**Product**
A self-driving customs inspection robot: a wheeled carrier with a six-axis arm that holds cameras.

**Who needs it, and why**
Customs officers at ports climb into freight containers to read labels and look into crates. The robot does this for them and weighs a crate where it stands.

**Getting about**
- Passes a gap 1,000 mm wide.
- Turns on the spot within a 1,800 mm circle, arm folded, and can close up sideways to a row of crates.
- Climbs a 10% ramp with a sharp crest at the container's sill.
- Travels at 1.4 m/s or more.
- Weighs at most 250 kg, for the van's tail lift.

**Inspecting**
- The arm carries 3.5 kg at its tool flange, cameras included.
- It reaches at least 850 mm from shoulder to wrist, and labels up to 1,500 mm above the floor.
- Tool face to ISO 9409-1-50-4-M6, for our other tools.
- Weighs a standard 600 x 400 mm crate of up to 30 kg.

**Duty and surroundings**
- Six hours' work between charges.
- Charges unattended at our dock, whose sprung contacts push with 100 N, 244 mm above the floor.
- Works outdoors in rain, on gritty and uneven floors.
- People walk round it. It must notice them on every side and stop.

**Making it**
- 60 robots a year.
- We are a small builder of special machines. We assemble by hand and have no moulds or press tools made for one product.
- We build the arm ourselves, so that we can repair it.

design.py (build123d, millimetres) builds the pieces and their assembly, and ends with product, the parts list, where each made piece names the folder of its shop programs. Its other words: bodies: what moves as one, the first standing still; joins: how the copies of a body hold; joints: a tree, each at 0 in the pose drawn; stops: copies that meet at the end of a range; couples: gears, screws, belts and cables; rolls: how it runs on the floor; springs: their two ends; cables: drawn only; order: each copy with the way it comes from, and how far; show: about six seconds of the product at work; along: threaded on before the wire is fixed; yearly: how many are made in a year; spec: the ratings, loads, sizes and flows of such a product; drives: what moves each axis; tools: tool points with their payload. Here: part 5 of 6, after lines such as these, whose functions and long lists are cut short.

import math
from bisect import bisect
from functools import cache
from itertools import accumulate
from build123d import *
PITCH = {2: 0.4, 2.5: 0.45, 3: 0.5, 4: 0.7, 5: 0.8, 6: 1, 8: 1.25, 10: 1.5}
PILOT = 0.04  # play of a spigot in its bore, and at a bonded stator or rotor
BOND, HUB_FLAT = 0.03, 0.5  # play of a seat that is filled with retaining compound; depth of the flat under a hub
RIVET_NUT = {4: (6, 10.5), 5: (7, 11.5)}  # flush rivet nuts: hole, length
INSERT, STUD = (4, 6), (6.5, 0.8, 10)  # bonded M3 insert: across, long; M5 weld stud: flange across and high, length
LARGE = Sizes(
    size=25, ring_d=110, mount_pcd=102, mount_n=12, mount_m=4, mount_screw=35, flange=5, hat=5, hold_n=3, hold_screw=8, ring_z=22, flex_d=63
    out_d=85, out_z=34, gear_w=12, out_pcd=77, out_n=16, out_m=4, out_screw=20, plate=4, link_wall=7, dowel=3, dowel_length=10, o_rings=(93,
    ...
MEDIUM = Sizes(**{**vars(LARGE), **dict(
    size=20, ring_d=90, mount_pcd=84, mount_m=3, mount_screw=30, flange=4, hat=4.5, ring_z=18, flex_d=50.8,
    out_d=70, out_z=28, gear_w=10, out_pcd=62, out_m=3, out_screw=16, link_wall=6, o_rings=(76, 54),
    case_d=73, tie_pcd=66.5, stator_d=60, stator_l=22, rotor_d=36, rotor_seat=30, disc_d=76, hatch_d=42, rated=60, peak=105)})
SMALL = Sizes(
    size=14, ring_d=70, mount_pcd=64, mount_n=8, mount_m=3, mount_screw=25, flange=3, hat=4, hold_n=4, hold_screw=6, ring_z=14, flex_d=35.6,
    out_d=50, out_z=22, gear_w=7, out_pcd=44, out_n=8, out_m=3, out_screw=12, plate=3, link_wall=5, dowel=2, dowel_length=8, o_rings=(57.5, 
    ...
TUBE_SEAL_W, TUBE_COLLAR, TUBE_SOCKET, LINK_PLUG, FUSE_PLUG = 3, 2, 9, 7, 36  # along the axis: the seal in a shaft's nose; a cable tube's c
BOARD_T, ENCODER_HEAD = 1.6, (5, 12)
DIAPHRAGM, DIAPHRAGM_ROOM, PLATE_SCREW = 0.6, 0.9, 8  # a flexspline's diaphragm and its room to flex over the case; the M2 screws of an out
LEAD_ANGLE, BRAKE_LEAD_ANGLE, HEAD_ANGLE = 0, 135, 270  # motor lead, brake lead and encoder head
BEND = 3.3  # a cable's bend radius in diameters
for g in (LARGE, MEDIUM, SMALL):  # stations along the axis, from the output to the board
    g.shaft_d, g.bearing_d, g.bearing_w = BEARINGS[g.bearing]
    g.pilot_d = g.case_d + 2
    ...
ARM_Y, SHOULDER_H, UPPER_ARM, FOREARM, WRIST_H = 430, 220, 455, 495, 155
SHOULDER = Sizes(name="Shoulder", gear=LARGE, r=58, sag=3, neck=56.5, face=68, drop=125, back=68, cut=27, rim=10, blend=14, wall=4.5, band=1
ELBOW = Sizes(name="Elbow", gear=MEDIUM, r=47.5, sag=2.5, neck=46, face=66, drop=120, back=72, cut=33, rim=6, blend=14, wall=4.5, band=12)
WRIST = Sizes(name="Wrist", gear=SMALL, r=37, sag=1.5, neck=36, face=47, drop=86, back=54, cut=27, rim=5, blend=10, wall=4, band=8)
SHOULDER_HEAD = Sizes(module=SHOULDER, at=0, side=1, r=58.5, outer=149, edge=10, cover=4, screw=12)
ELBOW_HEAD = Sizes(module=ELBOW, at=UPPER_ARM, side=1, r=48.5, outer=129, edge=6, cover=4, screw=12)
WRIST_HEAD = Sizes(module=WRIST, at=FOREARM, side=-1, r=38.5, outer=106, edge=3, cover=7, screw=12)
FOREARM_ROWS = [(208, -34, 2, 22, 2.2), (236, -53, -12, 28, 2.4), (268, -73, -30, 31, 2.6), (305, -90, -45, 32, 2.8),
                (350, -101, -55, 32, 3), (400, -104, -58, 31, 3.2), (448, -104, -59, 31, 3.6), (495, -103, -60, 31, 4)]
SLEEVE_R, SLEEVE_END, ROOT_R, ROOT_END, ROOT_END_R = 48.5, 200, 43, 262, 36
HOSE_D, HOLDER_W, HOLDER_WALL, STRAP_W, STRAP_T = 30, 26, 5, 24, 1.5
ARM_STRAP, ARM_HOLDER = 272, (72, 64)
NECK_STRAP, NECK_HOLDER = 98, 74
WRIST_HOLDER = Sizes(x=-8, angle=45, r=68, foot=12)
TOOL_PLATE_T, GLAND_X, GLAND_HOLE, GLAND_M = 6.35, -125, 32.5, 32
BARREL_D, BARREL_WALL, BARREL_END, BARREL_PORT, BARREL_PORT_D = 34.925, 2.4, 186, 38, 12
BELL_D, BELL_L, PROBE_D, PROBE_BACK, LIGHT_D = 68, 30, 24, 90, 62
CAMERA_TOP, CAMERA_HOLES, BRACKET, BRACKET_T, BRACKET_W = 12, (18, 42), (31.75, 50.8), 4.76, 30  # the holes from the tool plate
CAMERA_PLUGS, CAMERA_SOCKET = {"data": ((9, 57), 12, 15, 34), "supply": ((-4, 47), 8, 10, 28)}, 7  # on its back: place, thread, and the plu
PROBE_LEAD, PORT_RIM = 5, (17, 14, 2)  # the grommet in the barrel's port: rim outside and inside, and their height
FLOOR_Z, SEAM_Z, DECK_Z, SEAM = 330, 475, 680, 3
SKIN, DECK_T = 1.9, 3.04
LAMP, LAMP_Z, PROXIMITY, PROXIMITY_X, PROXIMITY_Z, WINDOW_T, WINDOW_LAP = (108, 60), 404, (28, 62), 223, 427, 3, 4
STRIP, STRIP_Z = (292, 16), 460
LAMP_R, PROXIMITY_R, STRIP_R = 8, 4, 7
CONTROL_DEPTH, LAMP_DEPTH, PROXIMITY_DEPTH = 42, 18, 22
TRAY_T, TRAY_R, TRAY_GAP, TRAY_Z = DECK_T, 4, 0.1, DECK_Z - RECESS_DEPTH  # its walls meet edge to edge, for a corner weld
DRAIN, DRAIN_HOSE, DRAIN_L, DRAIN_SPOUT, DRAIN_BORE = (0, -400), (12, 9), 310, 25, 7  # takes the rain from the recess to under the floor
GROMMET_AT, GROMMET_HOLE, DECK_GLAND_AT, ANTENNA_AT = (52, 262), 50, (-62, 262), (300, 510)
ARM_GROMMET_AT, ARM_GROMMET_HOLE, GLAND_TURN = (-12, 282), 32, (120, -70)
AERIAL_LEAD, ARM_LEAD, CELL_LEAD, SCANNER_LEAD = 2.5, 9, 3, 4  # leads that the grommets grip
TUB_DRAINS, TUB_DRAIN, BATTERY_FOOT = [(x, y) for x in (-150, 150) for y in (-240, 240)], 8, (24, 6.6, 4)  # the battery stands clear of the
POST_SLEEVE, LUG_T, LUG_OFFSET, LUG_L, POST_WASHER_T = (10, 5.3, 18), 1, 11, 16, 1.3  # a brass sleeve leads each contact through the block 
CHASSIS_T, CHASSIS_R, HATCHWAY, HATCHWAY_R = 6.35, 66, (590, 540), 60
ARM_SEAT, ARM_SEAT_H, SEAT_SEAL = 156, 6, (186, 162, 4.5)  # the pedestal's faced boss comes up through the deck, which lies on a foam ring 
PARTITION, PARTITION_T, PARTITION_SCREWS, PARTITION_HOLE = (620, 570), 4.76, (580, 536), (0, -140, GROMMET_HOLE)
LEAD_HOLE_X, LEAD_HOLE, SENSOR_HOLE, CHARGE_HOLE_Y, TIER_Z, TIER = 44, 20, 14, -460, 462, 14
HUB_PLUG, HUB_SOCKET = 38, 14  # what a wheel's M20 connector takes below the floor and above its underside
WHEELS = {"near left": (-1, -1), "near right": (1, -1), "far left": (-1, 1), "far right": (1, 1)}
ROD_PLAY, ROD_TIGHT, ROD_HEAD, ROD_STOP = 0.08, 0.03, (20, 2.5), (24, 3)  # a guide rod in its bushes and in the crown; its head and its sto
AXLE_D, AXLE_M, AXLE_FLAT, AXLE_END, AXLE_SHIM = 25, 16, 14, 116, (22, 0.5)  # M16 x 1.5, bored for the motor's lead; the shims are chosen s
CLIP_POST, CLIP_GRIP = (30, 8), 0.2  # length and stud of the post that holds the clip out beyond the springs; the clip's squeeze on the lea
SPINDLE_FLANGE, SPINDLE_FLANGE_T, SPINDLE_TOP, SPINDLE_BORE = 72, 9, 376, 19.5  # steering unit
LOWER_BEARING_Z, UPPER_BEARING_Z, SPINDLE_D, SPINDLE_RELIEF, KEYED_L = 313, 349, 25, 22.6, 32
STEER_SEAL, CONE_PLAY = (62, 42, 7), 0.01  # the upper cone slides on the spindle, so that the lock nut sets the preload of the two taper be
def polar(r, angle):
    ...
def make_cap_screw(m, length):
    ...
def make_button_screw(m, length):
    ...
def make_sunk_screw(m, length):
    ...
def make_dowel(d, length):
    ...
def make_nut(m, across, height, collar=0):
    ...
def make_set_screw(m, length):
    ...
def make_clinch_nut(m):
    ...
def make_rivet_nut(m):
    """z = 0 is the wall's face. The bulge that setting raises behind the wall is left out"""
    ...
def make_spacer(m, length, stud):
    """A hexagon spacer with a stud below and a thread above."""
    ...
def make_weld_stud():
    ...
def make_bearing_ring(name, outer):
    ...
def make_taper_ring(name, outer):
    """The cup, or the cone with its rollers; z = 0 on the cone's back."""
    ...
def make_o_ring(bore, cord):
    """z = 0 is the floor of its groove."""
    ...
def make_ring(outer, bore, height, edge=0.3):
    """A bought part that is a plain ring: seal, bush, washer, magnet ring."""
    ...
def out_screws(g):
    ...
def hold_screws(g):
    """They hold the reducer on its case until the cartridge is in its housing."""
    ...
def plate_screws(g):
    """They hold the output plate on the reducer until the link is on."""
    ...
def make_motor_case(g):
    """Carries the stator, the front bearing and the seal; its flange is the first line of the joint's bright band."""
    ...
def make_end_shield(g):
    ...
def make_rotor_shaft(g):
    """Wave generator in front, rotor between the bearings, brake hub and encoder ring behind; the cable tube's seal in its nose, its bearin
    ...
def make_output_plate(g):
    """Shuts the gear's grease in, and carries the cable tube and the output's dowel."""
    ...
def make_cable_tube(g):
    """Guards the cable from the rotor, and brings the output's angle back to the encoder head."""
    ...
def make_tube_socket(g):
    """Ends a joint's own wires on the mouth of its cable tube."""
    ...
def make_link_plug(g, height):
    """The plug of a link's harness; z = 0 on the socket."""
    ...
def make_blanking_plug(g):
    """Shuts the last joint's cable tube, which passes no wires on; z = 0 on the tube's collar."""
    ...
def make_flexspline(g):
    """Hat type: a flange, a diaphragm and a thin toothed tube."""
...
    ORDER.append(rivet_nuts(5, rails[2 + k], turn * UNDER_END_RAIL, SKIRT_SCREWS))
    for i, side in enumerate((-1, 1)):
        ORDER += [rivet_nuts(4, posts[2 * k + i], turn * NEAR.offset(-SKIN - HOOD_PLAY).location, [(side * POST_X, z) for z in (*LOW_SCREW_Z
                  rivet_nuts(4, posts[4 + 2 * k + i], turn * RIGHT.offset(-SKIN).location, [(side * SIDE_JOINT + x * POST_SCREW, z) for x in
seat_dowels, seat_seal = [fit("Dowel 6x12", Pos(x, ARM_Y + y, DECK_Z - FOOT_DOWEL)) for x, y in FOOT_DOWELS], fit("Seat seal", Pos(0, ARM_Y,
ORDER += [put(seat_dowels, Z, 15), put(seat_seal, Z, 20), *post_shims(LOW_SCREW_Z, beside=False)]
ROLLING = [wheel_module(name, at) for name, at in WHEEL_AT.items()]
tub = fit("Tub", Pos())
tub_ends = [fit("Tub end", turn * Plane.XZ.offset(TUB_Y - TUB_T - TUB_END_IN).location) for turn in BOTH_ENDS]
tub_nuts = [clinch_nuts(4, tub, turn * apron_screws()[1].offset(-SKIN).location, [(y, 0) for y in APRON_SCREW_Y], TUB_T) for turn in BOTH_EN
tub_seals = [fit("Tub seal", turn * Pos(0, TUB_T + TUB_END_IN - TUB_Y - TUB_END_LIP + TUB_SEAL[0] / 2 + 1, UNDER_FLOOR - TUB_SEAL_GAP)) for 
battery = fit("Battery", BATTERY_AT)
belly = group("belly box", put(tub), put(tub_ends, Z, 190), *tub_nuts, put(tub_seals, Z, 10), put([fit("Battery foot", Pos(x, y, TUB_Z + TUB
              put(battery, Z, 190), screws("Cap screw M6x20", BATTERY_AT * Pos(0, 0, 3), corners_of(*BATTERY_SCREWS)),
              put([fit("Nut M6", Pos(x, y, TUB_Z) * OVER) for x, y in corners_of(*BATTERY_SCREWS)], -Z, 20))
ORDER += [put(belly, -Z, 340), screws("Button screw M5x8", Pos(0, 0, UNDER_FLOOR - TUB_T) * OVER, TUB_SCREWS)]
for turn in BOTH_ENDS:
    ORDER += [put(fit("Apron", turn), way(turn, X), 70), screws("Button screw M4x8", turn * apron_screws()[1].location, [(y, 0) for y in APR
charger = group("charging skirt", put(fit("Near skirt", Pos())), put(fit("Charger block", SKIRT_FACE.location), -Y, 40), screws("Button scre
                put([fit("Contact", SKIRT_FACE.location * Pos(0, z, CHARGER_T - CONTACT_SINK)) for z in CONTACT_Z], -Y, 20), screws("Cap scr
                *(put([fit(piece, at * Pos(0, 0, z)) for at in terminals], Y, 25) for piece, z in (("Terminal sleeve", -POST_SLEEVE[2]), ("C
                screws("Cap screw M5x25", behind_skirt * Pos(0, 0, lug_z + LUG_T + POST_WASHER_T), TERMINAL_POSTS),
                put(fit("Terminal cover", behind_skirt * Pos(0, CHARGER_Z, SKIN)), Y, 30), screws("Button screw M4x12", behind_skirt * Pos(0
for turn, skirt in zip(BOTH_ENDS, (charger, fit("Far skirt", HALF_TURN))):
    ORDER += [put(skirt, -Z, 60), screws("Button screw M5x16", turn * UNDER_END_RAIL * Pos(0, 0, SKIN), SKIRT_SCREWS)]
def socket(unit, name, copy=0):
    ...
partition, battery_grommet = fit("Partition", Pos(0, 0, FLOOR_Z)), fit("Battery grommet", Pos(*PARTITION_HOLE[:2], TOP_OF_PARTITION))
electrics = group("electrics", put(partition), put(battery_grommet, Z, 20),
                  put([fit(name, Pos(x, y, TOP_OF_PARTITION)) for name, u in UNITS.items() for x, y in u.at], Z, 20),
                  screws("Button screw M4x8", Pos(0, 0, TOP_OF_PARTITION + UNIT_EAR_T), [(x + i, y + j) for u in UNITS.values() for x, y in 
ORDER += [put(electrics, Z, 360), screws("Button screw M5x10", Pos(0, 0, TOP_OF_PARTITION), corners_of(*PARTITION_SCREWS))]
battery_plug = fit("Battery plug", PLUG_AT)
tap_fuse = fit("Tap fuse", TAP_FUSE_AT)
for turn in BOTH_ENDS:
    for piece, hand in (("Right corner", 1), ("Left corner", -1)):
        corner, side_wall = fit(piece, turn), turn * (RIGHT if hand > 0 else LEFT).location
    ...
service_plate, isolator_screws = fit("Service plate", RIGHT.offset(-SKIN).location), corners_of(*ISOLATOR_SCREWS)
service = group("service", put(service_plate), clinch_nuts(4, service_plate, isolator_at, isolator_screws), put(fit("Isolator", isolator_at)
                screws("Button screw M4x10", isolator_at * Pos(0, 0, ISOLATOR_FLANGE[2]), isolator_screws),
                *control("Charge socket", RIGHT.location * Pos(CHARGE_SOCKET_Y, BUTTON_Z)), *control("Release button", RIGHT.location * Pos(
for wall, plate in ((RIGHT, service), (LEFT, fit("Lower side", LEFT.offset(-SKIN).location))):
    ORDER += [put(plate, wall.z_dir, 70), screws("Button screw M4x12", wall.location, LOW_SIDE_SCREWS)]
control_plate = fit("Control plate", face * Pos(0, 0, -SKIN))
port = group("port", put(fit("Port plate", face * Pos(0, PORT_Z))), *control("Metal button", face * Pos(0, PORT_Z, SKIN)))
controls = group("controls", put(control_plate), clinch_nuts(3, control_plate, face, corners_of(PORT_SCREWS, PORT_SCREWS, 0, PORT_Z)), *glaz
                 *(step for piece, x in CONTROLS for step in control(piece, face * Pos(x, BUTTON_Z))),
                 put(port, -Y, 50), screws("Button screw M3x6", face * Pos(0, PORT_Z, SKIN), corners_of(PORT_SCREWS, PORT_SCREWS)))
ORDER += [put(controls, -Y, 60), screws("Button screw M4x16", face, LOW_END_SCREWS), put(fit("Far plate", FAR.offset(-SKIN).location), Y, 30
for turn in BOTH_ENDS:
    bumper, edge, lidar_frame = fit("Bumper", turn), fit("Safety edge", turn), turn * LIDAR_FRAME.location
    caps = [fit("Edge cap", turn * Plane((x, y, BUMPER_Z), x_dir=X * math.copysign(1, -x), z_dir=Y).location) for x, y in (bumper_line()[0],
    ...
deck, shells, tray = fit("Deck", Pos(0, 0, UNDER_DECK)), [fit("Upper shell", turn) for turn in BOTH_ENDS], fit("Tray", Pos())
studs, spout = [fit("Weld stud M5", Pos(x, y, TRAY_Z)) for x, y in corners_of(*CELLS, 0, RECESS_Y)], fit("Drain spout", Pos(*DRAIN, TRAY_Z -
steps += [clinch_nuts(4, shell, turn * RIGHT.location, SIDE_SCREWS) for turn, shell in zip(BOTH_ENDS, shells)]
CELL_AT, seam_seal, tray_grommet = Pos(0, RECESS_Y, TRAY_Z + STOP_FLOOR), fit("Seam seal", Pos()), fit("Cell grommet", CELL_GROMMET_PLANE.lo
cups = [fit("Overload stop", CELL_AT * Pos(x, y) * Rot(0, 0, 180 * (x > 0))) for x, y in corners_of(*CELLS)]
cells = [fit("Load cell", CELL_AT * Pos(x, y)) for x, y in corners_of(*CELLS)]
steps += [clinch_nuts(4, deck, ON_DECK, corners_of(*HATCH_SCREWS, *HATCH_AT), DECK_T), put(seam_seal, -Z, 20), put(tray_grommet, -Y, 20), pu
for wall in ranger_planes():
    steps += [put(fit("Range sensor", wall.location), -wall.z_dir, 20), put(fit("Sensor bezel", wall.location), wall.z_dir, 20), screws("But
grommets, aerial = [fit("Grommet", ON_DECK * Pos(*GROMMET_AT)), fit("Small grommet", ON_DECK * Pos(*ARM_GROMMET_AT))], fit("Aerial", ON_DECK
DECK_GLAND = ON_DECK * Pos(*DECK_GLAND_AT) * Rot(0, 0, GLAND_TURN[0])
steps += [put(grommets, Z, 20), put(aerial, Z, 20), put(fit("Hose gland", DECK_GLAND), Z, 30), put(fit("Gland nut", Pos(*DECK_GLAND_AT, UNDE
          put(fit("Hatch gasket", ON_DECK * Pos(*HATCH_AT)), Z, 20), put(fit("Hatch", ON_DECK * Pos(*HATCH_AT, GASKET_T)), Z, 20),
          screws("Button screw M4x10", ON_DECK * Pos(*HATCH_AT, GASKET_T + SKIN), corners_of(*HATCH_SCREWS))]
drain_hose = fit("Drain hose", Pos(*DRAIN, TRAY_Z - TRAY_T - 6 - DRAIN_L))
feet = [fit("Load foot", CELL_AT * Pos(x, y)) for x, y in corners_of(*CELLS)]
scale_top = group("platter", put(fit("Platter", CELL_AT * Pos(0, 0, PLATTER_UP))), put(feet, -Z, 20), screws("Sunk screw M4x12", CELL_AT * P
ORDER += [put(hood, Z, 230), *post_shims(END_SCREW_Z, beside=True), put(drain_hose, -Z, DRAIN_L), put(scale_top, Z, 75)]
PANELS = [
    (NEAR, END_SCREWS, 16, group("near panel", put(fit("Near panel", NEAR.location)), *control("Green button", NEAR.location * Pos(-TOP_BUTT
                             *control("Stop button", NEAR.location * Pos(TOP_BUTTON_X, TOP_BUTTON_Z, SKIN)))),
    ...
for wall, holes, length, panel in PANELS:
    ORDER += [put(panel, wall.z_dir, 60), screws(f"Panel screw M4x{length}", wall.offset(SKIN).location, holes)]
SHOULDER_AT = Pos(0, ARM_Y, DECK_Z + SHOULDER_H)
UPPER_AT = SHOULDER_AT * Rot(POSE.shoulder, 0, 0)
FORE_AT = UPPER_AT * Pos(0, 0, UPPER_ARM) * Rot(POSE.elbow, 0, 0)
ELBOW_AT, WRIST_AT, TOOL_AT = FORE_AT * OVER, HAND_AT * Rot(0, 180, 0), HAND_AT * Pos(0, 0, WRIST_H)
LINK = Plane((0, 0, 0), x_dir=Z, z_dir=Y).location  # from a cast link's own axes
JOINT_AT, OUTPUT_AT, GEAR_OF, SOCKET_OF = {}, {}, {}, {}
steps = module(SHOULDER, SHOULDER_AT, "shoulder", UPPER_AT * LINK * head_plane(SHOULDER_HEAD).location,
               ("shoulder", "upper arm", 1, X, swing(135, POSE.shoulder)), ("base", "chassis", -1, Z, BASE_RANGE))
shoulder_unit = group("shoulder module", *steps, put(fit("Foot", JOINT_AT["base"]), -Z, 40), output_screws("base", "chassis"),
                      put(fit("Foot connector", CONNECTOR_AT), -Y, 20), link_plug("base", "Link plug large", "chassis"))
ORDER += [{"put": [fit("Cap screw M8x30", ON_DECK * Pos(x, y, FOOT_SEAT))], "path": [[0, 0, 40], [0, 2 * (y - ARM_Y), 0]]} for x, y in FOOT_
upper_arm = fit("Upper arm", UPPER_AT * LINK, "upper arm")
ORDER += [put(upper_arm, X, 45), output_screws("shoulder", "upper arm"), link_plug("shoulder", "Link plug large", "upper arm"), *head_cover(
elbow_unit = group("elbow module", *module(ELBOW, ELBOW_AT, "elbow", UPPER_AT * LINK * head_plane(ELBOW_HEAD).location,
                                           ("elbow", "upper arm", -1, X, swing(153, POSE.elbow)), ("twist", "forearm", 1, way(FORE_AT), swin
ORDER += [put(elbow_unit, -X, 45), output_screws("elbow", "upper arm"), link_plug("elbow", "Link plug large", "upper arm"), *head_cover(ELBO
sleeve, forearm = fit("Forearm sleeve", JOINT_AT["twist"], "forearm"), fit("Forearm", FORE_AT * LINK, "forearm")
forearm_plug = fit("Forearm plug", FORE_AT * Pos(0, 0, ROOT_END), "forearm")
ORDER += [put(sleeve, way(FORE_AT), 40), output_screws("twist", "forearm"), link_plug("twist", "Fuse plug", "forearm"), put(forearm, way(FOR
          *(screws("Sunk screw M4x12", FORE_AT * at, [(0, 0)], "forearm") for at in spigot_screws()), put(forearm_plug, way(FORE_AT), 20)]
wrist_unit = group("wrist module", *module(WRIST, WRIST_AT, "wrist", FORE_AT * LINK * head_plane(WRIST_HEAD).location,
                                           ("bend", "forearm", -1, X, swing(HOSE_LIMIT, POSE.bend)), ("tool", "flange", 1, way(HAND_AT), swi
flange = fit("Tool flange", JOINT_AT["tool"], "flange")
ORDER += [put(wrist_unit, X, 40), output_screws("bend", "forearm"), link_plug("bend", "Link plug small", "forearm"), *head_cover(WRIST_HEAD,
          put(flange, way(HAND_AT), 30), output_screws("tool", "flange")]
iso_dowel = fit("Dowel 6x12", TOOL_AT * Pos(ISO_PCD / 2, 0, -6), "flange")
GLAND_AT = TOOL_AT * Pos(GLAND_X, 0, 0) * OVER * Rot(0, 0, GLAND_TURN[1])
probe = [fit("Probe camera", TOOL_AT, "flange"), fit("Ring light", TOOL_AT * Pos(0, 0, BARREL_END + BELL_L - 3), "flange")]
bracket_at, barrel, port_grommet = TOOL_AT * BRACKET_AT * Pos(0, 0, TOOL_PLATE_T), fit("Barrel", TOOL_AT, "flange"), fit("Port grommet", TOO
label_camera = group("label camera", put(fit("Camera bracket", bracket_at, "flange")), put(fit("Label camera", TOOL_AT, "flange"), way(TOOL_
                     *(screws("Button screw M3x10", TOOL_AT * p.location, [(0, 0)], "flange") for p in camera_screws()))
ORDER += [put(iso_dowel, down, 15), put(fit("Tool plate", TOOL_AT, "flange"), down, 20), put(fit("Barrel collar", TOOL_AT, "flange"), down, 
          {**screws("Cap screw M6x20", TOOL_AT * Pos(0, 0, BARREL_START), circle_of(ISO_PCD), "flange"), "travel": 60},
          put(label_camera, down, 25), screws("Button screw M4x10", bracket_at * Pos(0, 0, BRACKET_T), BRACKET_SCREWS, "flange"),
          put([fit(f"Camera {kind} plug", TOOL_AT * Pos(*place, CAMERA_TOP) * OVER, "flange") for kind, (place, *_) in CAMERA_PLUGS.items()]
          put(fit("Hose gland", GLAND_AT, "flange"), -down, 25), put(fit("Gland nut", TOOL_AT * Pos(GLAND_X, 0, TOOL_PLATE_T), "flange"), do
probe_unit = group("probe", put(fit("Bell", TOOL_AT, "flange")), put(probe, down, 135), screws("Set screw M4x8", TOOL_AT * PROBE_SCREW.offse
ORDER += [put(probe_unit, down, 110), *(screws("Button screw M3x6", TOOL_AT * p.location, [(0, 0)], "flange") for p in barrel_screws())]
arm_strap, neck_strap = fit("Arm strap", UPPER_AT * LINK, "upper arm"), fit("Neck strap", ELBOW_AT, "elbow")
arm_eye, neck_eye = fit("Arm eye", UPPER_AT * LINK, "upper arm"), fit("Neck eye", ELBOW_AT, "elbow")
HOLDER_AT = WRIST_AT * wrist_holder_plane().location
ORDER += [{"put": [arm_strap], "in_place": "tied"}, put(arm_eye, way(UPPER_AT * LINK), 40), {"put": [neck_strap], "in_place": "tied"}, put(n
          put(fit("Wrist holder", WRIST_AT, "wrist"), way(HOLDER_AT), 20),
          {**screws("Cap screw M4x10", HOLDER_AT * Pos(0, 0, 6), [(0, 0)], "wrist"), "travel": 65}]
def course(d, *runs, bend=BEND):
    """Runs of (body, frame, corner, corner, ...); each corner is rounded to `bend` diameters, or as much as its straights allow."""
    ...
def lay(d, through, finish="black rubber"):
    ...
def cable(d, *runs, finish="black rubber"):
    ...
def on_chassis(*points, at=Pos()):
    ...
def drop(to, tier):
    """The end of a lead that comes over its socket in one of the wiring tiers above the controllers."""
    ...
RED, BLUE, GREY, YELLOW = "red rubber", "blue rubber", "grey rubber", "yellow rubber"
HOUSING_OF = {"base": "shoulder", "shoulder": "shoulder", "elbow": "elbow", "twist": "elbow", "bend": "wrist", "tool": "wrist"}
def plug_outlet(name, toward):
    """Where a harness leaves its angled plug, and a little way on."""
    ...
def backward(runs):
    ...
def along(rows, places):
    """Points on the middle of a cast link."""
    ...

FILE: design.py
cable(SMALL.trunk, ("forearm", OUTPUT_AT["twist"], (0, 0, MEDIUM.socket_z + TUBE_SOCKET + FUSE_PLUG)), ("forearm", FORE_AT * LINK, (SLEEVE_END + 14, 0, 0), *along(FOREARM_ROWS, (236, 268, 305, 350, 400)), (FOREARM - 45, -88, 0)),
      ("forearm", OUTPUT_AT["bend"], *plug_outlet("bend", 180)[::-1]))

for m, at, body in ((SHOULDER, SHOULDER_AT, "shoulder"), (ELBOW, ELBOW_AT, "elbow"), (WRIST, WRIST_AT, "wrist")):  # between a housing's two boards
    g = m.gear
    plug, r = g.flange + g.board_z - BOARD_T - g.link_plug, BEND * g.link_d
    (x, y), low, back = g.link_socket, -m.drop - plug, m.face + plug - r - 2
    cable(g.link_d, (body, at, (x, -y, low), (x, -y, low + r), (back, -y, low + r), (back, -y, x), (m.face + plug, -y, x)))
for name, g in GEAR_OF.items():  # motor and brake plug into the back of their board
    motor, plug, brake = polar(g.lead_r, LEAD_ANGLE), polar(g.motor_socket, LEAD_ANGLE), polar(g.brake_lead_r, BRAKE_LEAD_ANGLE)
    corners = [(*motor, g.stator_z - g.stator_l), (*motor, g.shield_z - 3), (*plug, g.board_z + g.motor_plug + 3), (*plug, g.board_z)]
    cable(g.lead_d, (HOUSING_OF[name], JOINT_AT[name], *corners), finish=RED)
    cable(2, (HOUSING_OF[name], JOINT_AT[name], (*brake, g.brake_z), (*brake, g.board_z)), finish=BLUE)

# ---- the hose outside the arm, and the cameras' leads that it carries
deck_elbow, tool_elbow = DECK_GLAND * gland_mouth().location, GLAND_AT * gland_mouth().location
eyes = [UPPER_AT * LINK * Pos(ARM_STRAP, *ARM_HOLDER) * Rot(0, 90, 0), ELBOW_AT * Pos(0, -NECK_HOLDER, -NECK_STRAP) * OVER, HOLDER_AT * Pos(0, 0, WRIST_HOLDER.r - WRIST.r) * Rot(-90, 0, 0)]
arm_run, neck_run, wrist_run = ([[body, spot(eye, 0, 0, z), way(eye)] for z in (-HOLDER_W / 2, HOLDER_W / 2)] for body, eye in zip(("upper arm", "elbow", "wrist"), eyes))
HOSE = [  # its slack lies in a loop behind the shoulder
    ["chassis", spot(deck_elbow, 0, 0, 0), way(deck_elbow)], ["chassis", [-92, 396, 758], [0.25, 0.87, 0.42]], ["shoulder", [3, 636, 818], [0.42, 0.52, 0.75]], ["upper arm", [90, 599, 1000], [0.09, -0.53, 0.84]], *arm_run,
    ["upper arm", [102, 367, 1314], [-0.03, -0.21, 0.98]], ["elbow", [65, 315, 1393], [-0.64, -0.64, 0.42]], *neck_run,
    ["forearm", [-29, 28, 1406], [0.06, -0.96, 0.26]], ["forearm", [32, -125, 1396], [0.19, -0.93, -0.31]], *wrist_run,
    ["wrist", [-14, -317, 1263], [-0.59, -0.39, -0.71]], ["wrist", [-57, -323, 1219], [-0.73, 0.2, -0.65]], ["flange", [-99, -290, 1182], [-0.51, 0.75, -0.42]],
    ["flange", spot(tool_elbow, 0, 0, 0), way(tool_elbow, -Z)]]
lay(HOSE_D, HOSE, "black plastic")


def camera_lead(d, inlet, aside, *at_tool, bend):
    """From the computer up to the deck's gland, through the hose at `aside` from its middle, and on by these corners to a camera."""
    across, in_hose = Vector(way(DECK_GLAND, Y)), []
    below = course(d, *backward([on_chassis((0, aside, 0), (0, aside, TIER_Z + 2 * TIER - DECK_Z), at=DECK_GLAND), drop(socket("Computer", inlet), 2)]))
    for body, place, heading in HOSE:
        heading = Vector(heading).normalized()
        across = (across - heading * across.dot(heading)).normalized()
        in_hose.append((body, Vector(place) + across * aside, heading))
    lay(d, below + in_hose + course(d, ("flange", TOOL_AT, *at_tool), bend=bend))


camera_lead(PROBE_LEAD, "probe camera", 0, (GLAND_X - 5, 0, 0), (GLAND_X - 5, 0, 26), (GLAND_X - 45, 4, 76), (GLAND_X - 10, 10, 100), (-85, 10, 100), (-42, 0, BARREL_PORT), (-21, 0, BARREL_PORT),
            (-12.5, 0, BARREL_PORT), (4, 0, BARREL_PORT), (4, 0, BARREL_PORT + 24), (0, 0, PROBE_BACK - 10), (0, 0, PROBE_BACK), bend=12)
for k, (inlet, kind) in enumerate((("label camera supply", "supply"), ("label camera", "data"))):
    (x, y), _, _, length = CAMERA_PLUGS[kind]
    camera_lead(3, inlet, 5 - 10 * k, (GLAND_X + 5, 3 - 6 * k, 0), (GLAND_X + 5, 3 - 6 * k, 30), (GLAND_X - 12 + 10 * k, 22, 52 - 4 * k), (GLAND_X + 15, 40, 24 - 14 * k), (-62, y, -14 - 14 * k),
                (-30, y, -34 - 10 * k), (x, y, -34 - 10 * k), (x, y, CAMERA_TOP - length), bend=20)


def copies(name, shape):
    return [at * shape for at in PLACES[name]]


def made(folder, material, finish, **more):
    return {"folder": folder, "material": material, "finish": finish, **more}


def bought(what, finish=None, grams=None, **more):
    return {"bought": what, **({"finish": finish} if finish else {}), **({"grams": grams} if grams else {}), **more}


def thread(d, start, end, male=False, pitch=None):
    return {"male": male, "d": d, "pitch": pitch or PITCH[d], "from": list(start), "to": list(end)}


def spline_threads(g):
    return [thread(g.out_m, (x, y, g.out_z), (x, y, g.gear_z)) for x, y in out_screws(g)] + [thread(2, (x, y, g.out_z), (x, y, g.out_z - PLATE_SCREW + 2)) for x, y in plate_screws(g)]


def flexspline_threads(g):
    return [thread(2, (x, y, 0), (x, y, g.hat)) for x, y in hold_screws(g)]


def spacer_threads(m, length, stud):
    return [thread(m, (0, 0, 0), (0, 0, -stud), True), thread(m, (0, 0, length), (0, 0, length - 10))]


def steer(angle):
    return {f"{name} steer": angle for name in WHEELS}


CONTROL_THREAD = [thread(22, (0, 0, 0), (0, 0, -12), True, 1.5)]

if __name__ == "__main__":
    assembly = Compound(children=[
        *copies("Chassis plate", make_chassis_plate()),  # Chassis plate
        *copies("Side rail", make_side_rail()),  # Side rail
        *copies("End rail", make_end_rail()),  # End rail
        *copies("Cross rail", make_cross_rail()),  # Cross rail
        *copies("End post", make_end_post()),  # End post
        *copies("Side post", make_side_post()),  # Side post
        *copies("Tab", make_tab()),  # Tab
        *copies("Pedestal leg", make_pedestal_leg()),  # Pedestal leg
        *copies("Pedestal plate", make_pedestal_plate()),  # Pedestal plate
        *copies("Rivet nut M4", make_rivet_nut(4)),  # Rivet nut M4
        *copies("Rivet nut M5", make_rivet_nut(5)),  # Rivet nut M5
        *copies("Steering housing", make_steering_housing()),  # Steering housing
        *copies("Spindle", make_spindle()),  # Spindle
        *copies("Lock nut", make_lock_nut()),  # Lock nut
        *copies("Steering seal", make_ring(*STEER_SEAL)),  # Steering seal
        *copies("Steering motor", make_steering_motor()),  # Steering motor
        *copies("Steering shaft", make_steering_shaft()),  # Steering shaft
        *copies("Crown", make_crown()),  # Crown
        *copies("Guide rod", make_guide_rod()),  # Guide rod
        *copies("Stop washer", make_ring(ROD_STOP[0], 8.4, ROD_STOP[1])),  # Stop washer
        *copies("Spring", make_spring()),  # Spring
        *copies("Axle block", make_axle_block()),  # Axle block
        *copies("Guide bush", make_guide_bush()),  # Guide bush
        *copies("Lead clip", make_lead_clip()),  # Lead clip
        *copies("Clip post", make_spacer(4, *CLIP_POST)),  # Clip post
        *copies("Hub axle", make_hub_axle()),  # Hub axle
        *copies("Hub shell", make_hub_shell()),  # Hub shell
        *copies("Tyre", make_tyre()),  # Tyre
        *copies("Axle shim", make_ring(AXLE_SHIM[0], AXLE_M + 0.1, AXLE_SHIM[1], 0.05)),  # Axle shim
        *copies("Axle nut", make_nut(AXLE_M, 24, 8, 2)),  # Axle nut
        *copies("Hub connector", make_hub_connector()),  # Hub connector
        *copies("Connector nut", make_nut(20, 26, 5)),  # Connector nut
        *copies("Tub", make_tub()),  # Tub
        *copies("Tub end", make_tub_end()),  # Tub end
        *copies("Tub seal", make_tub_seal()),  # Tub seal
        *copies("Battery foot", make_ring(*BATTERY_FOOT)),  # Battery foot
        *copies("Apron", make_apron()),  # Apron
        *copies("Battery", make_battery()),  # Battery
        *copies("Battery plug", make_battery_plug()),  # Battery plug
        *copies("Near skirt", make_skirt(True)),  # Near skirt
        *copies("Far skirt", make_skirt(False)),  # Far skirt
        *copies("Charger block", make_charger_block()),  # Charger block
        *copies("Contact", make_contact()),  # Contact
        *copies("Terminal sleeve", make_ring(*POST_SLEEVE)),  # Terminal sleeve
        *copies("Charge lug", make_lug()),  # Charge lug
        *copies("Terminal washer", make_ring(11, POST_SLEEVE[1], POST_WASHER_T, 0.1)),  # Terminal washer
        *copies("Terminal cover", make_terminal_cover()),  # Terminal cover
        *copies("Partition", make_partition()),  # Partition
        *copies("Computer", make_unit("Computer")),  # Computer
        *copies("Arm controller", make_unit("Arm controller")),  # Arm controller
        *copies("Router", make_unit("Router")),  # Router
        *copies("Network switch", make_unit("Network switch")),  # Network switch
        *copies("Weighing transmitter", make_unit("Weighing transmitter")),  # Weighing transmitter
        *copies("Safety controller", make_unit("Safety controller")),  # Safety controller
        *copies("Lamp driver", make_unit("Lamp driver")),  # Lamp driver
        *copies("Converter 24 V", make_unit("Converter 24 V")),  # Converter 24 V
        *copies("Converter 12 V", make_unit("Converter 12 V")),  # Converter 12 V
        *copies("Power relay", make_unit("Power relay")),  # Power relay
        *copies("Isolator", make_isolator()),  # Isolator
        *copies("Contactor", make_unit("Contactor")),  # Contactor
        *copies("Precharge relay", make_unit("Precharge relay")),  # Precharge relay
        *copies("Tap fuse", make_tap_fuse()),  # Tap fuse
        *copies("Charge relay", make_unit("Charge relay")),  # Charge relay
        *copies("Bus block", make_unit("Bus block")),  # Bus block
        *copies("Fuse block", make_unit("Fuse block")),  # Fuse block
        *copies("Wheel drive", make_unit("Wheel drive")),  # Wheel drive
        *copies("Grommet", make_sealing_grommet(GROMMET_HOLE, 66, [(0, 0)], AERIAL_LEAD)),  # Grommet
        *copies("Small grommet", make_sealing_grommet(ARM_GROMMET_HOLE, 40, [(0, 0)], ARM_LEAD)),  # Small grommet
        *copies("Battery grommet", make_grommet(GROMMET_HOLE, 42, 66, PARTITION_T)),  # Battery grommet
        *copies("Floor grommet", make_grommet(LEAD_HOLE, 14, 27, CHASSIS_T)),  # Floor grommet
        *copies("Sensor grommet", make_sealing_grommet(SENSOR_HOLE, 20, SCANNER_LEADS, SCANNER_LEAD, SKIN)),  # Sensor grommet
        *copies("Cell grommet", make_sealing_grommet(SENSOR_HOLE, 20, CELL_LEADS, CELL_LEAD, TRAY_T)),  # Cell grommet
        *copies("Right corner", make_lower_corner()),  # Right corner
        *copies("Left corner", make_lower_corner(mirrored=True)),  # Left corner
        *copies("Lower side", make_lower_side(False)),  # Lower side
        *copies("Service plate", make_lower_side(True)),  # Service plate
        *copies("Control plate", make_lower_end(True)),  # Control plate
        *copies("Far plate", make_lower_end(False)),  # Far plate
        *copies("Port plate", make_port_plate()),  # Port plate
        *copies("Lamp window", make_lamp_window()),  # Lamp window
        *copies("Proximity window", make_window(PROXIMITY, PROXIMITY_R)),  # Proximity window
        *copies("Light strip", make_window(STRIP, STRIP_R)),  # Light strip
        *copies("Lamp", make_behind_window((LAMP[0] - 16, LAMP[1] - 16), LAMP_DEPTH)),  # Lamp
        *copies("Proximity sensor", make_behind_window((PROXIMITY[0] - 10, PROXIMITY[1] - 12), PROXIMITY_DEPTH)),  # Proximity sensor
        *copies("LED strip", make_behind_window((STRIP[0] - 16, STRIP[1] - 8), 4)),  # LED strip
        *copies("Green button", make_control("button")),  # Green button
        *copies("Red button", make_control("button")),  # Red button
        *copies("Stop button", make_control("mushroom")),  # Stop button
        *copies("Key switch", make_control("key")),  # Key switch
        *copies("Metal button", make_control("metal")),  # Metal button
        *copies("Green metal button", make_control("metal")),  # Green metal button
        *copies("Release button", make_control("metal")),  # Release button
        *copies("Charge socket", make_control("socket")),  # Charge socket
        *copies("Control nut", make_nut(22, 27, 4)),  # Control nut
        *copies("Bumper", make_bumper()),  # Bumper
        *copies("Edge cap", make_edge_cap()),  # Edge cap
        *copies("Corner block", make_corner_block()),  # Corner block
        *copies("Safety edge", make_safety_edge()),  # Safety edge
        *copies("Lidar plate", make_lidar_plate()),  # Lidar plate
        *copies("Lidar base", make_lidar_base()),  # Lidar base
        *copies("Lidar hood", make_lidar_hood()),  # Lidar hood
        *copies("Deck", make_deck()),  # Deck
        *copies("Upper shell", make_upper_shell()),  # Upper shell
        *copies("Tray", make_tray()),  # Tray
        *copies("Platter", make_platter()),  # Platter
        *copies("Hatch", make_hatch()),  # Hatch
        *copies("Hatch gasket", make_hatch_gasket()),  # Hatch gasket
        *copies("Seam seal", make_seam_seal()),  # Seam seal
        *copies("Seat seal", make_ring(*SEAT_SEAL)),  # Seat seal
        *copies("Post shim", make_post_shim()),  # Post shim
        *copies("Load cell", make_load_cell()),  # Load cell
        *copies("Load foot", make_load_foot()),  # Load foot
        *copies("Overload stop", make_overload_stop()),  # Overload stop
        *copies("Weld stud M5", make_weld_stud()),  # Weld stud M5
        *copies("Range sensor", make_ranger()),  # Range sensor
        *copies("Sensor bezel", make_sensor_bezel()),  # Sensor bezel
        *copies("Drain spout", make_drain_spout()),  # Drain spout
        *copies("Drain hose", make_ring(*DRAIN_HOSE, DRAIN_L)),  # Drain hose
        *copies("Aerial", make_aerial()),  # Aerial
        *copies("Hose gland", make_hose_gland()),  # Hose gland
        *copies("Gland nut", make_nut(GLAND_M, 41, 7)),  # Gland nut
        *copies("Near panel", make_end_panel(True)),  # Near panel
        *copies("Far panel", make_end_panel(False)),  # Far panel
        *copies("Left panel", make_side_panel(True)),  # Left panel
        *copies("Right panel", make_side_panel(False)),  # Right panel
        *copies("Display", make_display()),  # Display
        *copies("Reader", make_reader()),  # Reader
        *copies("Fan", make_fan()),  # Fan

        *copies("Fan guard", make_fan_guard()),  # Fan guard
        *copies("Foot", make_foot()),  # Foot
        *copies("Foot connector", make_foot_connector()),  # Foot connector
        *copies("Shoulder housing", make_housing(SHOULDER)),  # Shoulder housing
        *copies("Shoulder cap", make_cap(SHOULDER)),  # Shoulder cap
        *copies("Shoulder cap seal", make_cap_seal(SHOULDER)),  # Shoulder cap seal
        *copies("Shoulder cover", make_head_cover(SHOULDER_HEAD)),  # Shoulder cover
        *copies("Elbow housing", make_housing(ELBOW)),  # Elbow housing
        *copies("Elbow cap", make_cap(ELBOW)),  # Elbow cap
        *copies("Elbow cap seal", make_cap_seal(ELBOW)),  # Elbow cap seal
        *copies("Elbow cover", make_head_cover(ELBOW_HEAD)),  # Elbow cover
        *copies("Wrist housing", make_housing(WRIST)),  # Wrist housing
        *copies("Wrist cap", make_cap(WRIST)),  # Wrist cap
        *copies("Wrist cap seal", make_cap_seal(WRIST)),  # Wrist cap seal
        *copies("Wrist cover", make_head_cover(WRIST_HEAD)),  # Wrist cover
        *copies("Upper arm", make_upper_arm()),  # Upper arm
        *copies("Forearm sleeve", make_forearm_sleeve()),  # Forearm sleeve
        *copies("Forearm", make_forearm()),  # Forearm
        *copies("Forearm plug", make_forearm_plug()),  # Forearm plug
        *copies("Tool flange", make_tool_flange()),  # Tool flange
        *copies("Motor case 25", make_motor_case(LARGE)),  # Motor case 25
        *copies("End shield 25", make_end_shield(LARGE)),  # End shield 25
        *copies("Rotor shaft 25", make_rotor_shaft(LARGE)),  # Rotor shaft 25
        *copies("Output plate 25", make_output_plate(LARGE)),  # Output plate 25
        *copies("Cable tube 25", make_cable_tube(LARGE)),  # Cable tube 25
        *copies("End disc 25", make_end_disc(LARGE)),  # End disc 25
        *copies("Stator 25", make_stator(LARGE)),  # Stator 25
        *copies("Rotor 25", make_ring(LARGE.rotor_d, LARGE.rotor_seat, LARGE.stator_l - 6)),  # Rotor 25
        *copies("Flexspline 25", make_flexspline(LARGE)),  # Flexspline 25
        *copies("Wave generator 25", make_wave_generator(LARGE)),  # Wave generator 25
        *copies("Circular spline 25", make_circular_spline(LARGE)),  # Circular spline 25
        *copies("Crossed roller outer 25", make_roller_outer(LARGE)),  # Crossed roller outer 25
        *copies("Crossed roller inner 25", make_roller_inner(LARGE)),  # Crossed roller inner 25
        *copies("Flange O-ring 25", make_o_ring(LARGE.o_rings[0], LARGE.cord)),  # Flange O-ring 25
        *copies("Output O-ring 25", make_o_ring(LARGE.o_rings[1], LARGE.cord)),  # Output O-ring 25
        *copies("Motor case 20", make_motor_case(MEDIUM)),  # Motor case 20
        *copies("End shield 20", make_end_shield(MEDIUM)),  # End shield 20
        *copies("Rotor shaft 20", make_rotor_shaft(MEDIUM)),  # Rotor shaft 20
        *copies("Output plate 20", make_output_plate(MEDIUM)),  # Output plate 20
        *copies("Cable tube 20", make_cable_tube(MEDIUM)),  # Cable tube 20
        *copies("End disc 20", make_end_disc(MEDIUM)),  # End disc 20
        *copies("Stator 20", make_stator(MEDIUM)),  # Stator 20
        *copies("Rotor 20", make_ring(MEDIUM.rotor_d, MEDIUM.rotor_seat, MEDIUM.stator_l - 6)),  # Rotor 20
        *copies("Flexspline 20", make_flexspline(MEDIUM)),  # Flexspline 20
        *copies("Wave generator 20", make_wave_generator(MEDIUM)),  # Wave generator 20
        *copies("Circular spline 20", make_circular_spline(MEDIUM)),  # Circular spline 20
        *copies("Crossed roller outer 20", make_roller_outer(MEDIUM)),  # Crossed roller outer 20
        *copies("Crossed roller inner 20", make_roller_inner(MEDIUM)),  # Crossed roller inner 20
        *copies("Flange O-ring 20", make_o_ring(MEDIUM.o_rings[0], MEDIUM.cord)),  # Flange O-ring 20
        *copies("Output O-ring 20", make_o_ring(MEDIUM.o_rings[1], MEDIUM.cord)),  # Output O-ring 20
        *copies("Motor case 14", make_motor_case(SMALL)),  # Motor case 14
        *copies("End shield 14", make_end_shield(SMALL)),  # End shield 14
        *copies("Rotor shaft 14", make_rotor_shaft(SMALL)),  # Rotor shaft 14
        *copies("Output plate 14", make_output_plate(SMALL)),  # Output plate 14
        *copies("Cable tube 14", make_cable_tube(SMALL)),  # Cable tube 14
        *copies("End disc 14", make_end_disc(SMALL)),  # End disc 14
        *copies("Stator 14", make_stator(SMALL)),  # Stator 14
        *copies("Rotor 14", make_ring(SMALL.rotor_d, SMALL.rotor_seat, SMALL.stator_l - 6)),  # Rotor 14
        *copies("Flexspline 14", make_flexspline(SMALL)),  # Flexspline 14
        *copies("Wave generator 14", make_wave_generator(SMALL)),  # Wave generator 14
        *copies("Circular spline 14", make_circular_spline(SMALL)),  # Circular spline 14
        *copies("Crossed roller outer 14", make_roller_outer(SMALL)),  # Crossed roller outer 14
        *copies("Crossed roller inner 14", make_roller_inner(SMALL)),  # Crossed roller inner 14
        *copies("Flange O-ring 14", make_o_ring(SMALL.o_rings[0], SMALL.cord)),  # Flange O-ring 14
        *copies("Output O-ring 14", make_o_ring(SMALL.o_rings[1], SMALL.cord)),  # Output O-ring 14
        *copies("Drive board large", make_drive_board(LARGE)),  # Drive board large
        *copies("Brake large", make_brake(LARGE)),  # Brake large
        *copies("Brake hub large", make_brake_hub(LARGE)),  # Brake hub large
        *copies("Motor encoder large", make_ring(LARGE.encoder_d, LARGE.hub_d, 4)),  # Motor encoder large
        *copies("Output encoder large", make_ring(LARGE.encoder_d, LARGE.tube_d, 3)),  # Output encoder large
        *copies("Encoder head large", make_encoder_head(LARGE)),  # Encoder head large
        *copies("Shaft seal large", make_ring(LARGE.seal_d, LARGE.shaft_d, LARGE.seal_w)),  # Shaft seal large
        *copies("Tube seal large", make_ring(LARGE.tube_seal, LARGE.tube_d - 0.2, TUBE_SEAL_W)),  # Tube seal large
        *copies("Lead sleeve large", make_ring(LARGE.lead_hole - BOND, LARGE.lead_d + 0.4, LARGE.shield + 2, 0.1)),  # Lead sleeve large
        *copies("Wave washer large", make_ring(LARGE.bearing_d - 0.4, LARGE.bearing_d - 4, 1, 0.1)),  # Wave washer large
        *copies("Tube socket large", make_tube_socket(LARGE)),  # Tube socket large
        *copies("Link plug large", make_link_plug(LARGE, LINK_PLUG)),  # Link plug large
        *copies("Fuse plug", make_link_plug(LARGE, FUSE_PLUG)),  # Fuse plug
        *copies("Drive board small", make_drive_board(SMALL)),  # Drive board small
        *copies("Brake small", make_brake(SMALL)),  # Brake small
        *copies("Brake hub small", make_brake_hub(SMALL)),  # Brake hub small
        *copies("Motor encoder small", make_ring(SMALL.encoder_d, SMALL.hub_d, 4)),  # Motor encoder small
        *copies("Output encoder small", make_ring(SMALL.encoder_d, SMALL.tube_d, 3)),  # Output encoder small
        *copies("Encoder head small", make_encoder_head(SMALL)),  # Encoder head small
        *copies("Shaft seal small", make_ring(SMALL.seal_d, SMALL.shaft_d, SMALL.seal_w)),  # Shaft seal small
        *copies("Tube seal small", make_ring(SMALL.tube_seal, SMALL.tube_d - 0.2, TUBE_SEAL_W)),  # Tube seal small
        *copies("Lead sleeve small", make_ring(SMALL.lead_hole - BOND, SMALL.lead_d + 0.4, SMALL.shield + 2, 0.1)),  # Lead sleeve small
        *copies("Wave washer small", make_ring(SMALL.bearing_d - 0.4, SMALL.bearing_d - 4, 1, 0.1)),  # Wave washer small
        *copies("Tube socket small", make_tube_socket(SMALL)),  # Tube socket small
        *copies("Link plug small", make_link_plug(SMALL, LINK_PLUG)),  # Link plug small
        *copies("Cable tube plug", make_blanking_plug(SMALL)),  # Cable tube plug
        *copies("Tool plate", make_tool_plate()),  # Tool plate
        *copies("Barrel collar", make_barrel_collar()),  # Barrel collar
        *copies("Barrel", make_barrel()),  # Barrel
        *copies("Bell", make_bell()),  # Bell
        *copies("Camera bracket", make_camera_bracket()),  # Camera bracket
        *copies("Probe camera", make_probe_camera()),  # Probe camera
        *copies("Ring light", make_ring(LIGHT_D, PROBE_D + 6 + PILOT, 9, 1)),  # Ring light
        *copies("Label camera", make_label_camera()),  # Label camera
        *copies("Camera data plug", make_camera_plug("data")),  # Camera data plug
        *copies("Camera supply plug", make_camera_plug("supply")),  # Camera supply plug
        *copies("Port grommet", make_port_grommet()),  # Port grommet
        *copies("Arm strap", make_arm_strap()),  # Arm strap
        *copies("Arm eye", make_arm_eye()),  # Arm eye
        *copies("Neck strap", make_neck_strap()),  # Neck strap
        *copies("Neck eye", make_neck_eye()),  # Neck eye
        *copies("Wrist holder", make_wrist_holder()),  # Wrist holder
        *copies("Bearing 32005 inner", make_taper_ring("32005", False)),  # Bearing 32005 inner
        *copies("Bearing 32005 outer", make_taper_ring("32005", True)),  # Bearing 32005 outer
        *copies("Bearing 32007 inner", make_taper_ring("32007", False)),  # Bearing 32007 inner
        *copies("Bearing 32007 outer", make_taper_ring("32007", True)),  # Bearing 32007 outer
        *copies("Bearing 6702 inner", make_bearing_ring("6702", False)),  # Bearing 6702 inner
        *copies("Bearing 6702 outer", make_bearing_ring("6702", True)),  # Bearing 6702 outer
        *copies("Bearing 6802 inner", make_bearing_ring("6802", False)),  # Bearing 6802 inner
        *copies("Bearing 6802 outer", make_bearing_ring("6802", True)),  # Bearing 6802 outer
        *copies("Bearing 6805 inner", make_bearing_ring("6805", False)),  # Bearing 6805 inner
        *copies("Bearing 6805 outer", make_bearing_ring("6805", True)),  # Bearing 6805 outer
        *copies("Bearing MR128 inner", make_bearing_ring("MR128", False)),  # Bearing MR128 inner
        *copies("Bearing MR128 outer", make_bearing_ring("MR128", True)),  # Bearing MR128 outer
        *copies("Button screw M3x10", make_button_screw(3, 10)),  # Button screw M3x10
        *copies("Button screw M3x6", make_button_screw(3, 6)),  # Button screw M3x6
        *copies("Button screw M3x8", make_button_screw(3, 8)),  # Button screw M3x8
        *copies("Button screw M4x10", make_button_screw(4, 10)),  # Button screw M4x10
        *copies("Button screw M4x12", make_button_screw(4, 12)),  # Button screw M4x12
        *copies("Button screw M4x16", make_button_screw(4, 16)),  # Button screw M4x16
        *copies("Button screw M4x8", make_button_screw(4, 8)),  # Button screw M4x8
        *copies("Button screw M5x10", make_button_screw(5, 10)),  # Button screw M5x10
        *copies("Button screw M5x16", make_button_screw(5, 16)),  # Button screw M5x16
        *copies("Button screw M5x25", make_button_screw(5, 25)),  # Button screw M5x25
        *copies("Button screw M5x30", make_button_screw(5, 30)),  # Button screw M5x30
        *copies("Button screw M5x8", make_button_screw(5, 8)),  # Button screw M5x8
        *copies("Button screw M6x25", make_button_screw(6, 25)),  # Button screw M6x25
        *copies("Button screw M8x20", make_button_screw(8, 20)),  # Button screw M8x20
        *copies("Cap screw M2.5x12", make_cap_screw(2.5, 12)),  # Cap screw M2.5x12
        *copies("Cap screw M3x12", make_cap_screw(3, 12)),  # Cap screw M3x12
        *copies("Cap screw M3x14", make_cap_screw(3, 14)),  # Cap screw M3x14
        *copies("Cap screw M3x16", make_cap_screw(3, 16)),  # Cap screw M3x16
        *copies("Cap screw M3x25", make_cap_screw(3, 25)),  # Cap screw M3x25
        *copies("Cap screw M3x30", make_cap_screw(3, 30)),  # Cap screw M3x30
        *copies("Cap screw M4x10", make_cap_screw(4, 10)),  # Cap screw M4x10
        *copies("Cap screw M4x20", make_cap_screw(4, 20)),  # Cap screw M4x20
        *copies("Cap screw M4x35", make_cap_screw(4, 35)),  # Cap screw M4x35
        *copies("Cap screw M5x20", make_cap_screw(5, 20)),  # Cap screw M5x20
        *copies("Cap screw M5x25", make_cap_screw(5, 25)),  # Cap screw M5x25
        *copies("Cap screw M6x16", make_cap_screw(6, 16)),  # Cap screw M6x16
        *copies("Cap screw M6x20", make_cap_screw(6, 20)),  # Cap screw M6x20
        *copies("Cap screw M8x30", make_cap_screw(8, 30)),  # Cap screw M8x30
        *copies("Clinch nut M3", make_clinch_nut(3)),  # Clinch nut M3
        *copies("Clinch nut M4", make_clinch_nut(4)),  # Clinch nut M4
        *copies("Dowel 2x8", make_dowel(2, 8)),  # Dowel 2x8
        *copies("Dowel 3x10", make_dowel(3, 10)),  # Dowel 3x10
        *copies("Dowel 6x12", make_dowel(6, 12)),  # Dowel 6x12
        *copies("Nut M6", make_nut(6, 10, 5.2, 1.8)),  # Nut M6
        *copies("Panel screw M4x16", make_button_screw(4, 16)),  # Panel screw M4x16
        *copies("Panel screw M4x8", make_button_screw(4, 8)),  # Panel screw M4x8
        *copies("Set screw M4x8", make_set_screw(4, 8)),  # Set screw M4x8
        *copies("Spacer M3x20", make_spacer(3, SMALL.spacer, SMALL.stud)),  # Spacer M3x20
        *copies("Spacer M3x25", make_spacer(3, LARGE.spacer, LARGE.stud)),  # Spacer M3x25
        *copies("Sunk screw M3x12", make_sunk_screw(3, 12)),  # Sunk screw M3x12
        *copies("Sunk screw M2x6", make_sunk_screw(2, 6)),  # Sunk screw M2x6
        *copies("Sunk screw M2x8", make_sunk_screw(2, 8)),  # Sunk screw M2x8
        *copies("Sunk screw M3x8", make_sunk_screw(3, 8)),  # Sunk screw M3x8
        *copies("Sealing screw M3x16", make_cap_screw(3, 16)),  # Sealing screw M3x16
        *copies("Insert M3", make_ring(INSERT[0], 3, INSERT[1], 0.1)),  # Insert M3
        *copies("Sunk screw M4x12", make_sunk_screw(4, 12)),  # Sunk screw M4x12
    ])

product = {
    "name": "Customs inspection robot",
    "yearly": 60,
    "pieces": {
        # frame
        "Chassis plate": made("chassis_plate", "mild steel S235", "black paint"),
        "Side rail": made("side_rail", "mild steel S235", "black paint"),
        "End rail": made("end_rail", "mild steel S235", "black paint"),
        "Cross rail": made("cross_rail", "mild steel S235", "black paint"),
        "End post": made("end_post", "mild steel S235", "black paint"),
        "Side post": made("side_post", "mild steel S235", "black paint"),
        "Tab": made("tab", "mild steel S235", "black paint"),
        "Pedestal leg": made("pedestal_leg", "mild steel S235", "black paint"),
        "Pedestal plate": made("pedestal_plate", "mild steel S235", "black paint"),
        "Rivet nut M4": bought("blind rivet nut M4, knurled, flush head", "zinc steel", 1, material="steel", threads=[thread(4, (0, 0, 0), (0, 0, -RIVET_NUT[4][1]))]),
        "Rivet nut M5": bought("blind rivet nut M5, knurled, flush head", "zinc steel", 2, material="steel", threads=[thread(5, (0, 0, 0), (0, 0, -RIVET_NUT[5][1]))]),
        # wheel modules
        "Steering housing": made("steering_housing", "aluminium 6061-T6", "black paint"),
        "Spindle": made("spindle", "steel C45", "blackened steel", threads=[thread(SPINDLE_D, (0, 0, SPINDLE_TOP), (0, 0, NUT_Z + 1), True, 1.5)]),
        "Lock nut": bought("bearing lock nut KM5 M25x1.5, self-locking", "steel", 25, material="steel", threads=[thread(SPINDLE_D, (0, 0, 0), (0, 0, 7), pitch=1.5)]),
        "Steering seal": bought("radial shaft seal NBR 42 x 62 x 7", "black rubber", 16, material="rubber NBR"),
        "Steering motor": bought("steering servo gearmotor 48 V 200 W, 50:1 planetary gearbox, with brake and absolute encoder", "black paint", 2100, material="aluminium"),
        "Steering shaft": bought("steering servo gearmotor 48 V 200 W, 50:1 planetary gearbox, with brake and absolute encoder", "steel", 95, material="steel"),
        "Crown": made("crown", "aluminium 6061-T6", "black paint"),
        "Guide rod": bought("guide pillar 16 x 195 with head, end tapped M8, hardened, ground and hard chromed", "blackened steel", 305, material="hardened steel", threads=[thread(8, (0, 0, ROD_END), (0, 0, ROD_END + 20))]),
        "Stop washer": bought("thick washer 8.4 x 24 x 3", "blackened steel", 9, material="steel"),
        "Spring": made("spring", "spring steel", "black paint"),
        "Axle block": made("axle_block", "aluminium 7075-T6", "black paint"),
        "Guide bush": bought("wrapped PTFE-lined bronze flange bush 16 x 18 x 17", "bronze", 8, material="bronze"),
        "Lead clip": bought("screw-on cable clip for 8 mm", "black plastic", 2, material="PA6"),
        "Clip post": bought("hexagon spacer M4 x 30, male and female", "stainless steel", 10, material="stainless steel", threads=spacer_threads(4, *CLIP_POST)),
        "Hub axle": bought("hub servo motor 48 V 350 W, geared, with brake, encoder and 260 x 100 foam-filled tyre", "blackened steel", 2400, material="steel", threads=[thread(AXLE_M, (0, 0, side * BLOCK_X), (0, 0, side * AXLE_END), True, 1.5) for side in (-1, 1)]),
        "Hub shell": bought("hub servo motor 48 V 350 W, geared, with brake, encoder and 260 x 100 foam-filled tyre", "aluminium", 1900, material="aluminium"),
        "Tyre": bought("hub servo motor 48 V 350 W, geared, with brake, encoder and 260 x 100 foam-filled tyre", "black rubber", 1500, material="rubber"),
        "Axle shim": bought("shim ring DIN 988 16 x 22, 0.2 to 1 thick as needed", "steel", 0.7, material="steel"),
        "Axle nut": bought("thin self-locking nut M16x1.5", "blackened steel", 20, material="steel", threads=[thread(AXLE_M, (0, 0, 0), (0, 0, 10), pitch=1.5)]),
        "Hub connector": bought("sealed hybrid bulkhead connector M20, 48 V 25 A and signals, with plug", "black plastic", 35, material="PA6", threads=[thread(20, (0, 0, 0), (0, 0, HUB_SOCKET), True, 1.5)]),
        "Connector nut": bought("panel nut M20x1.5", "black plastic", 2, material="PA6", threads=[thread(20, (0, 0, 0), (0, 0, 5), pitch=1.5)]),
        # belly box, skirts and charging contacts
        "Tub": made("tub", "steel DC01", "light grey paint"),
        "Tub end": made("tub_end", "steel DC01", "light grey paint"),
        "Tub seal": bought("self-adhesive closed-cell EPDM foam strip 10 x 3, 600 long", "black rubber", 3, material="EPDM foam"),
        "Battery foot": bought("thick washer 6.6 x 24 x 4", "stainless steel", 13, material="stainless steel"),
        "Apron": made("apron", "aluminium 5052-H32", "#e9ebef paint"),
        "Battery": bought("LiFePO4 battery 48 V 50 Ah in a steel case, with protection board (BMS) that counts charge and reports it by CAN, thermistor, 80 A fuse and a keyed socket", "dark blue paint", 25000, material="steel"),
        "Battery plug": bought("two-pole keyed battery plug 120 A with four signal contacts, touch-proof", "grey plastic", 60, material="plastic"),
        "Near skirt": made("near_skirt", "steel DC01", "#e9ebef paint"),
        "Far skirt": made("far_skirt", "steel DC01", "#e9ebef paint"),
        "Charger block": made("charger_block", "acetal (POM)", "black plastic"),
        "Contact": made("contact", "brass C260", "nickel"),
        "Terminal sleeve": bought("brass spacer sleeve 10 x 5.3 x 18, tin plated", "nickel", 9, material="brass"),
        "Charge lug": bought("angled copper ring terminal M5 for 6 mm2, tin plated", "nickel", 4, material="copper"),
        "Terminal washer": bought("conical spring washer DIN 6796 M5, 1.55 high when free", "steel", 0.7, material="spring steel"),
        "Terminal cover": made("terminal_cover", "resin", "black plastic"),
        # electrics
        "Partition": made("partition", "aluminium 5052-H32", "aluminium"),
        "Computer": bought("fanless industrial computer 24 V 60 W, with two isolated CAN ports", "dark grey paint", 2400, material="aluminium"),
        "Arm controller": bought("six-axis arm controller 48 V, 15 A steady and 30 A peak, with brake chopper and a 48 V 0.5 A rescue supply fed from 24 V", "light grey paint", 2200, material="aluminium"),
        "Router": bought("5G and Wi-Fi router 12 V 8 W", "black paint", 350, material="aluminium"),
        "Network switch": bought("five-port Ethernet switch 24 V 3 W", "dark grey paint", 250, material="aluminium"),
        "Weighing transmitter": bought("weighing transmitter 24 V 2 W for four load cells, 24 bit, RS-485", "grey plastic", 150, material="plastic"),
        "Safety controller": bought("two-channel safety controller 24 V 10 W with 32 inputs, test pulses, eight outputs and a 6 A relay output", "yellow plastic", 500, material="plastic"),
        "Lamp driver": bought("lighting controller 24 V, seven outputs of 0.5 A, RS-485", "grey plastic", 150, material="plastic"),
        "Converter 24 V": bought("DC converter 48 V to 24 V 480 W with six fused outputs", "aluminium", 900, material="aluminium"),
        "Converter 12 V": bought("DC converter 24 V to 12 V 100 W", "aluminium", 350, material="aluminium"),
        "Power relay": bought("latching power relay module 48 V 15 A with push-button input and shutdown line", "black plastic", 90, material="plastic"),
        "Isolator": bought("two-pole rotary DC isolator switch 60 V 100 A, lockable, with a sealed front flange", "red plastic", 290, material="plastic"),
        "Contactor": bought("DC contactor 100 A, 24 V coil, with mirror contact", "black plastic", 400, material="plastic"),
        "Precharge relay": bought("precharge module: DC relay 60 V 5 A, 24 V coil, with a 22 ohm 50 W resistor", "black plastic", 120, material="plastic"),
        "Tap fuse": bought("keyed plug with a blade fuse 5 A 58 V", "black plastic", 8, material="plastic"),
        "Charge relay": bought("two-pole DC relay 48 V 40 A, 24 V coil", "black plastic", 350, material="plastic"),
        "Bus block": bought("two-pole distribution block 100 A with four 16 A fuses, a slow 15 A fuse and a 5 A fuse", "grey plastic", 300, material="plastic"),
        "Fuse block": bought("two-pole fuse block 100 A with two 30 A fuses and a 15 A fuse", "grey plastic", 220, material="plastic"),
        "Wheel drive": bought("two-channel servo drive 48 V, 25 A peak a channel, CAN, with 24 V logic supply and brake outputs", "dark grey paint", 600, material="aluminium"),
        "Grommet": bought("EPDM membrane grommet IP67 for a 50 mm hole", "black rubber", 20, material="rubber EPDM"),
        "Small grommet": bought("EPDM membrane grommet IP67 for a 32 mm hole", "black rubber", 8, material="rubber EPDM"),
        "Battery grommet": bought("rubber grommet for a 50 mm hole in 5 mm plate", "black rubber", 13, material="rubber"),
        "Floor grommet": bought("rubber grommet for a 20 mm hole in 6 mm plate", "black rubber", 3, material="rubber"),
        "Sensor grommet": bought("EPDM sealing grommet for a 14 mm hole and three 4 mm leads", "black rubber", 2, material="rubber EPDM"),
        "Cell grommet": bought("EPDM sealing grommet for a 14 mm hole and four 3 mm leads", "black rubber", 2, material="rubber EPDM"),
        # lower tier
        "Right corner": made("right_corner", "aluminium 5052-H32", "#e9ebef paint"),
        "Left corner": made("left_corner", "aluminium 5052-H32", "#e9ebef paint"),
        "Lower side": made("lower_side", "aluminium 5052-H32", "#e9ebef paint"),
        "Service plate": made("service_plate", "aluminium 5052-H32", "#e9ebef paint"),
        "Control plate": made("control_plate", "aluminium 5052-H32", "#e9ebef paint"),
        "Far plate": made("far_plate", "aluminium 5052-H32", "#e9ebef paint"),
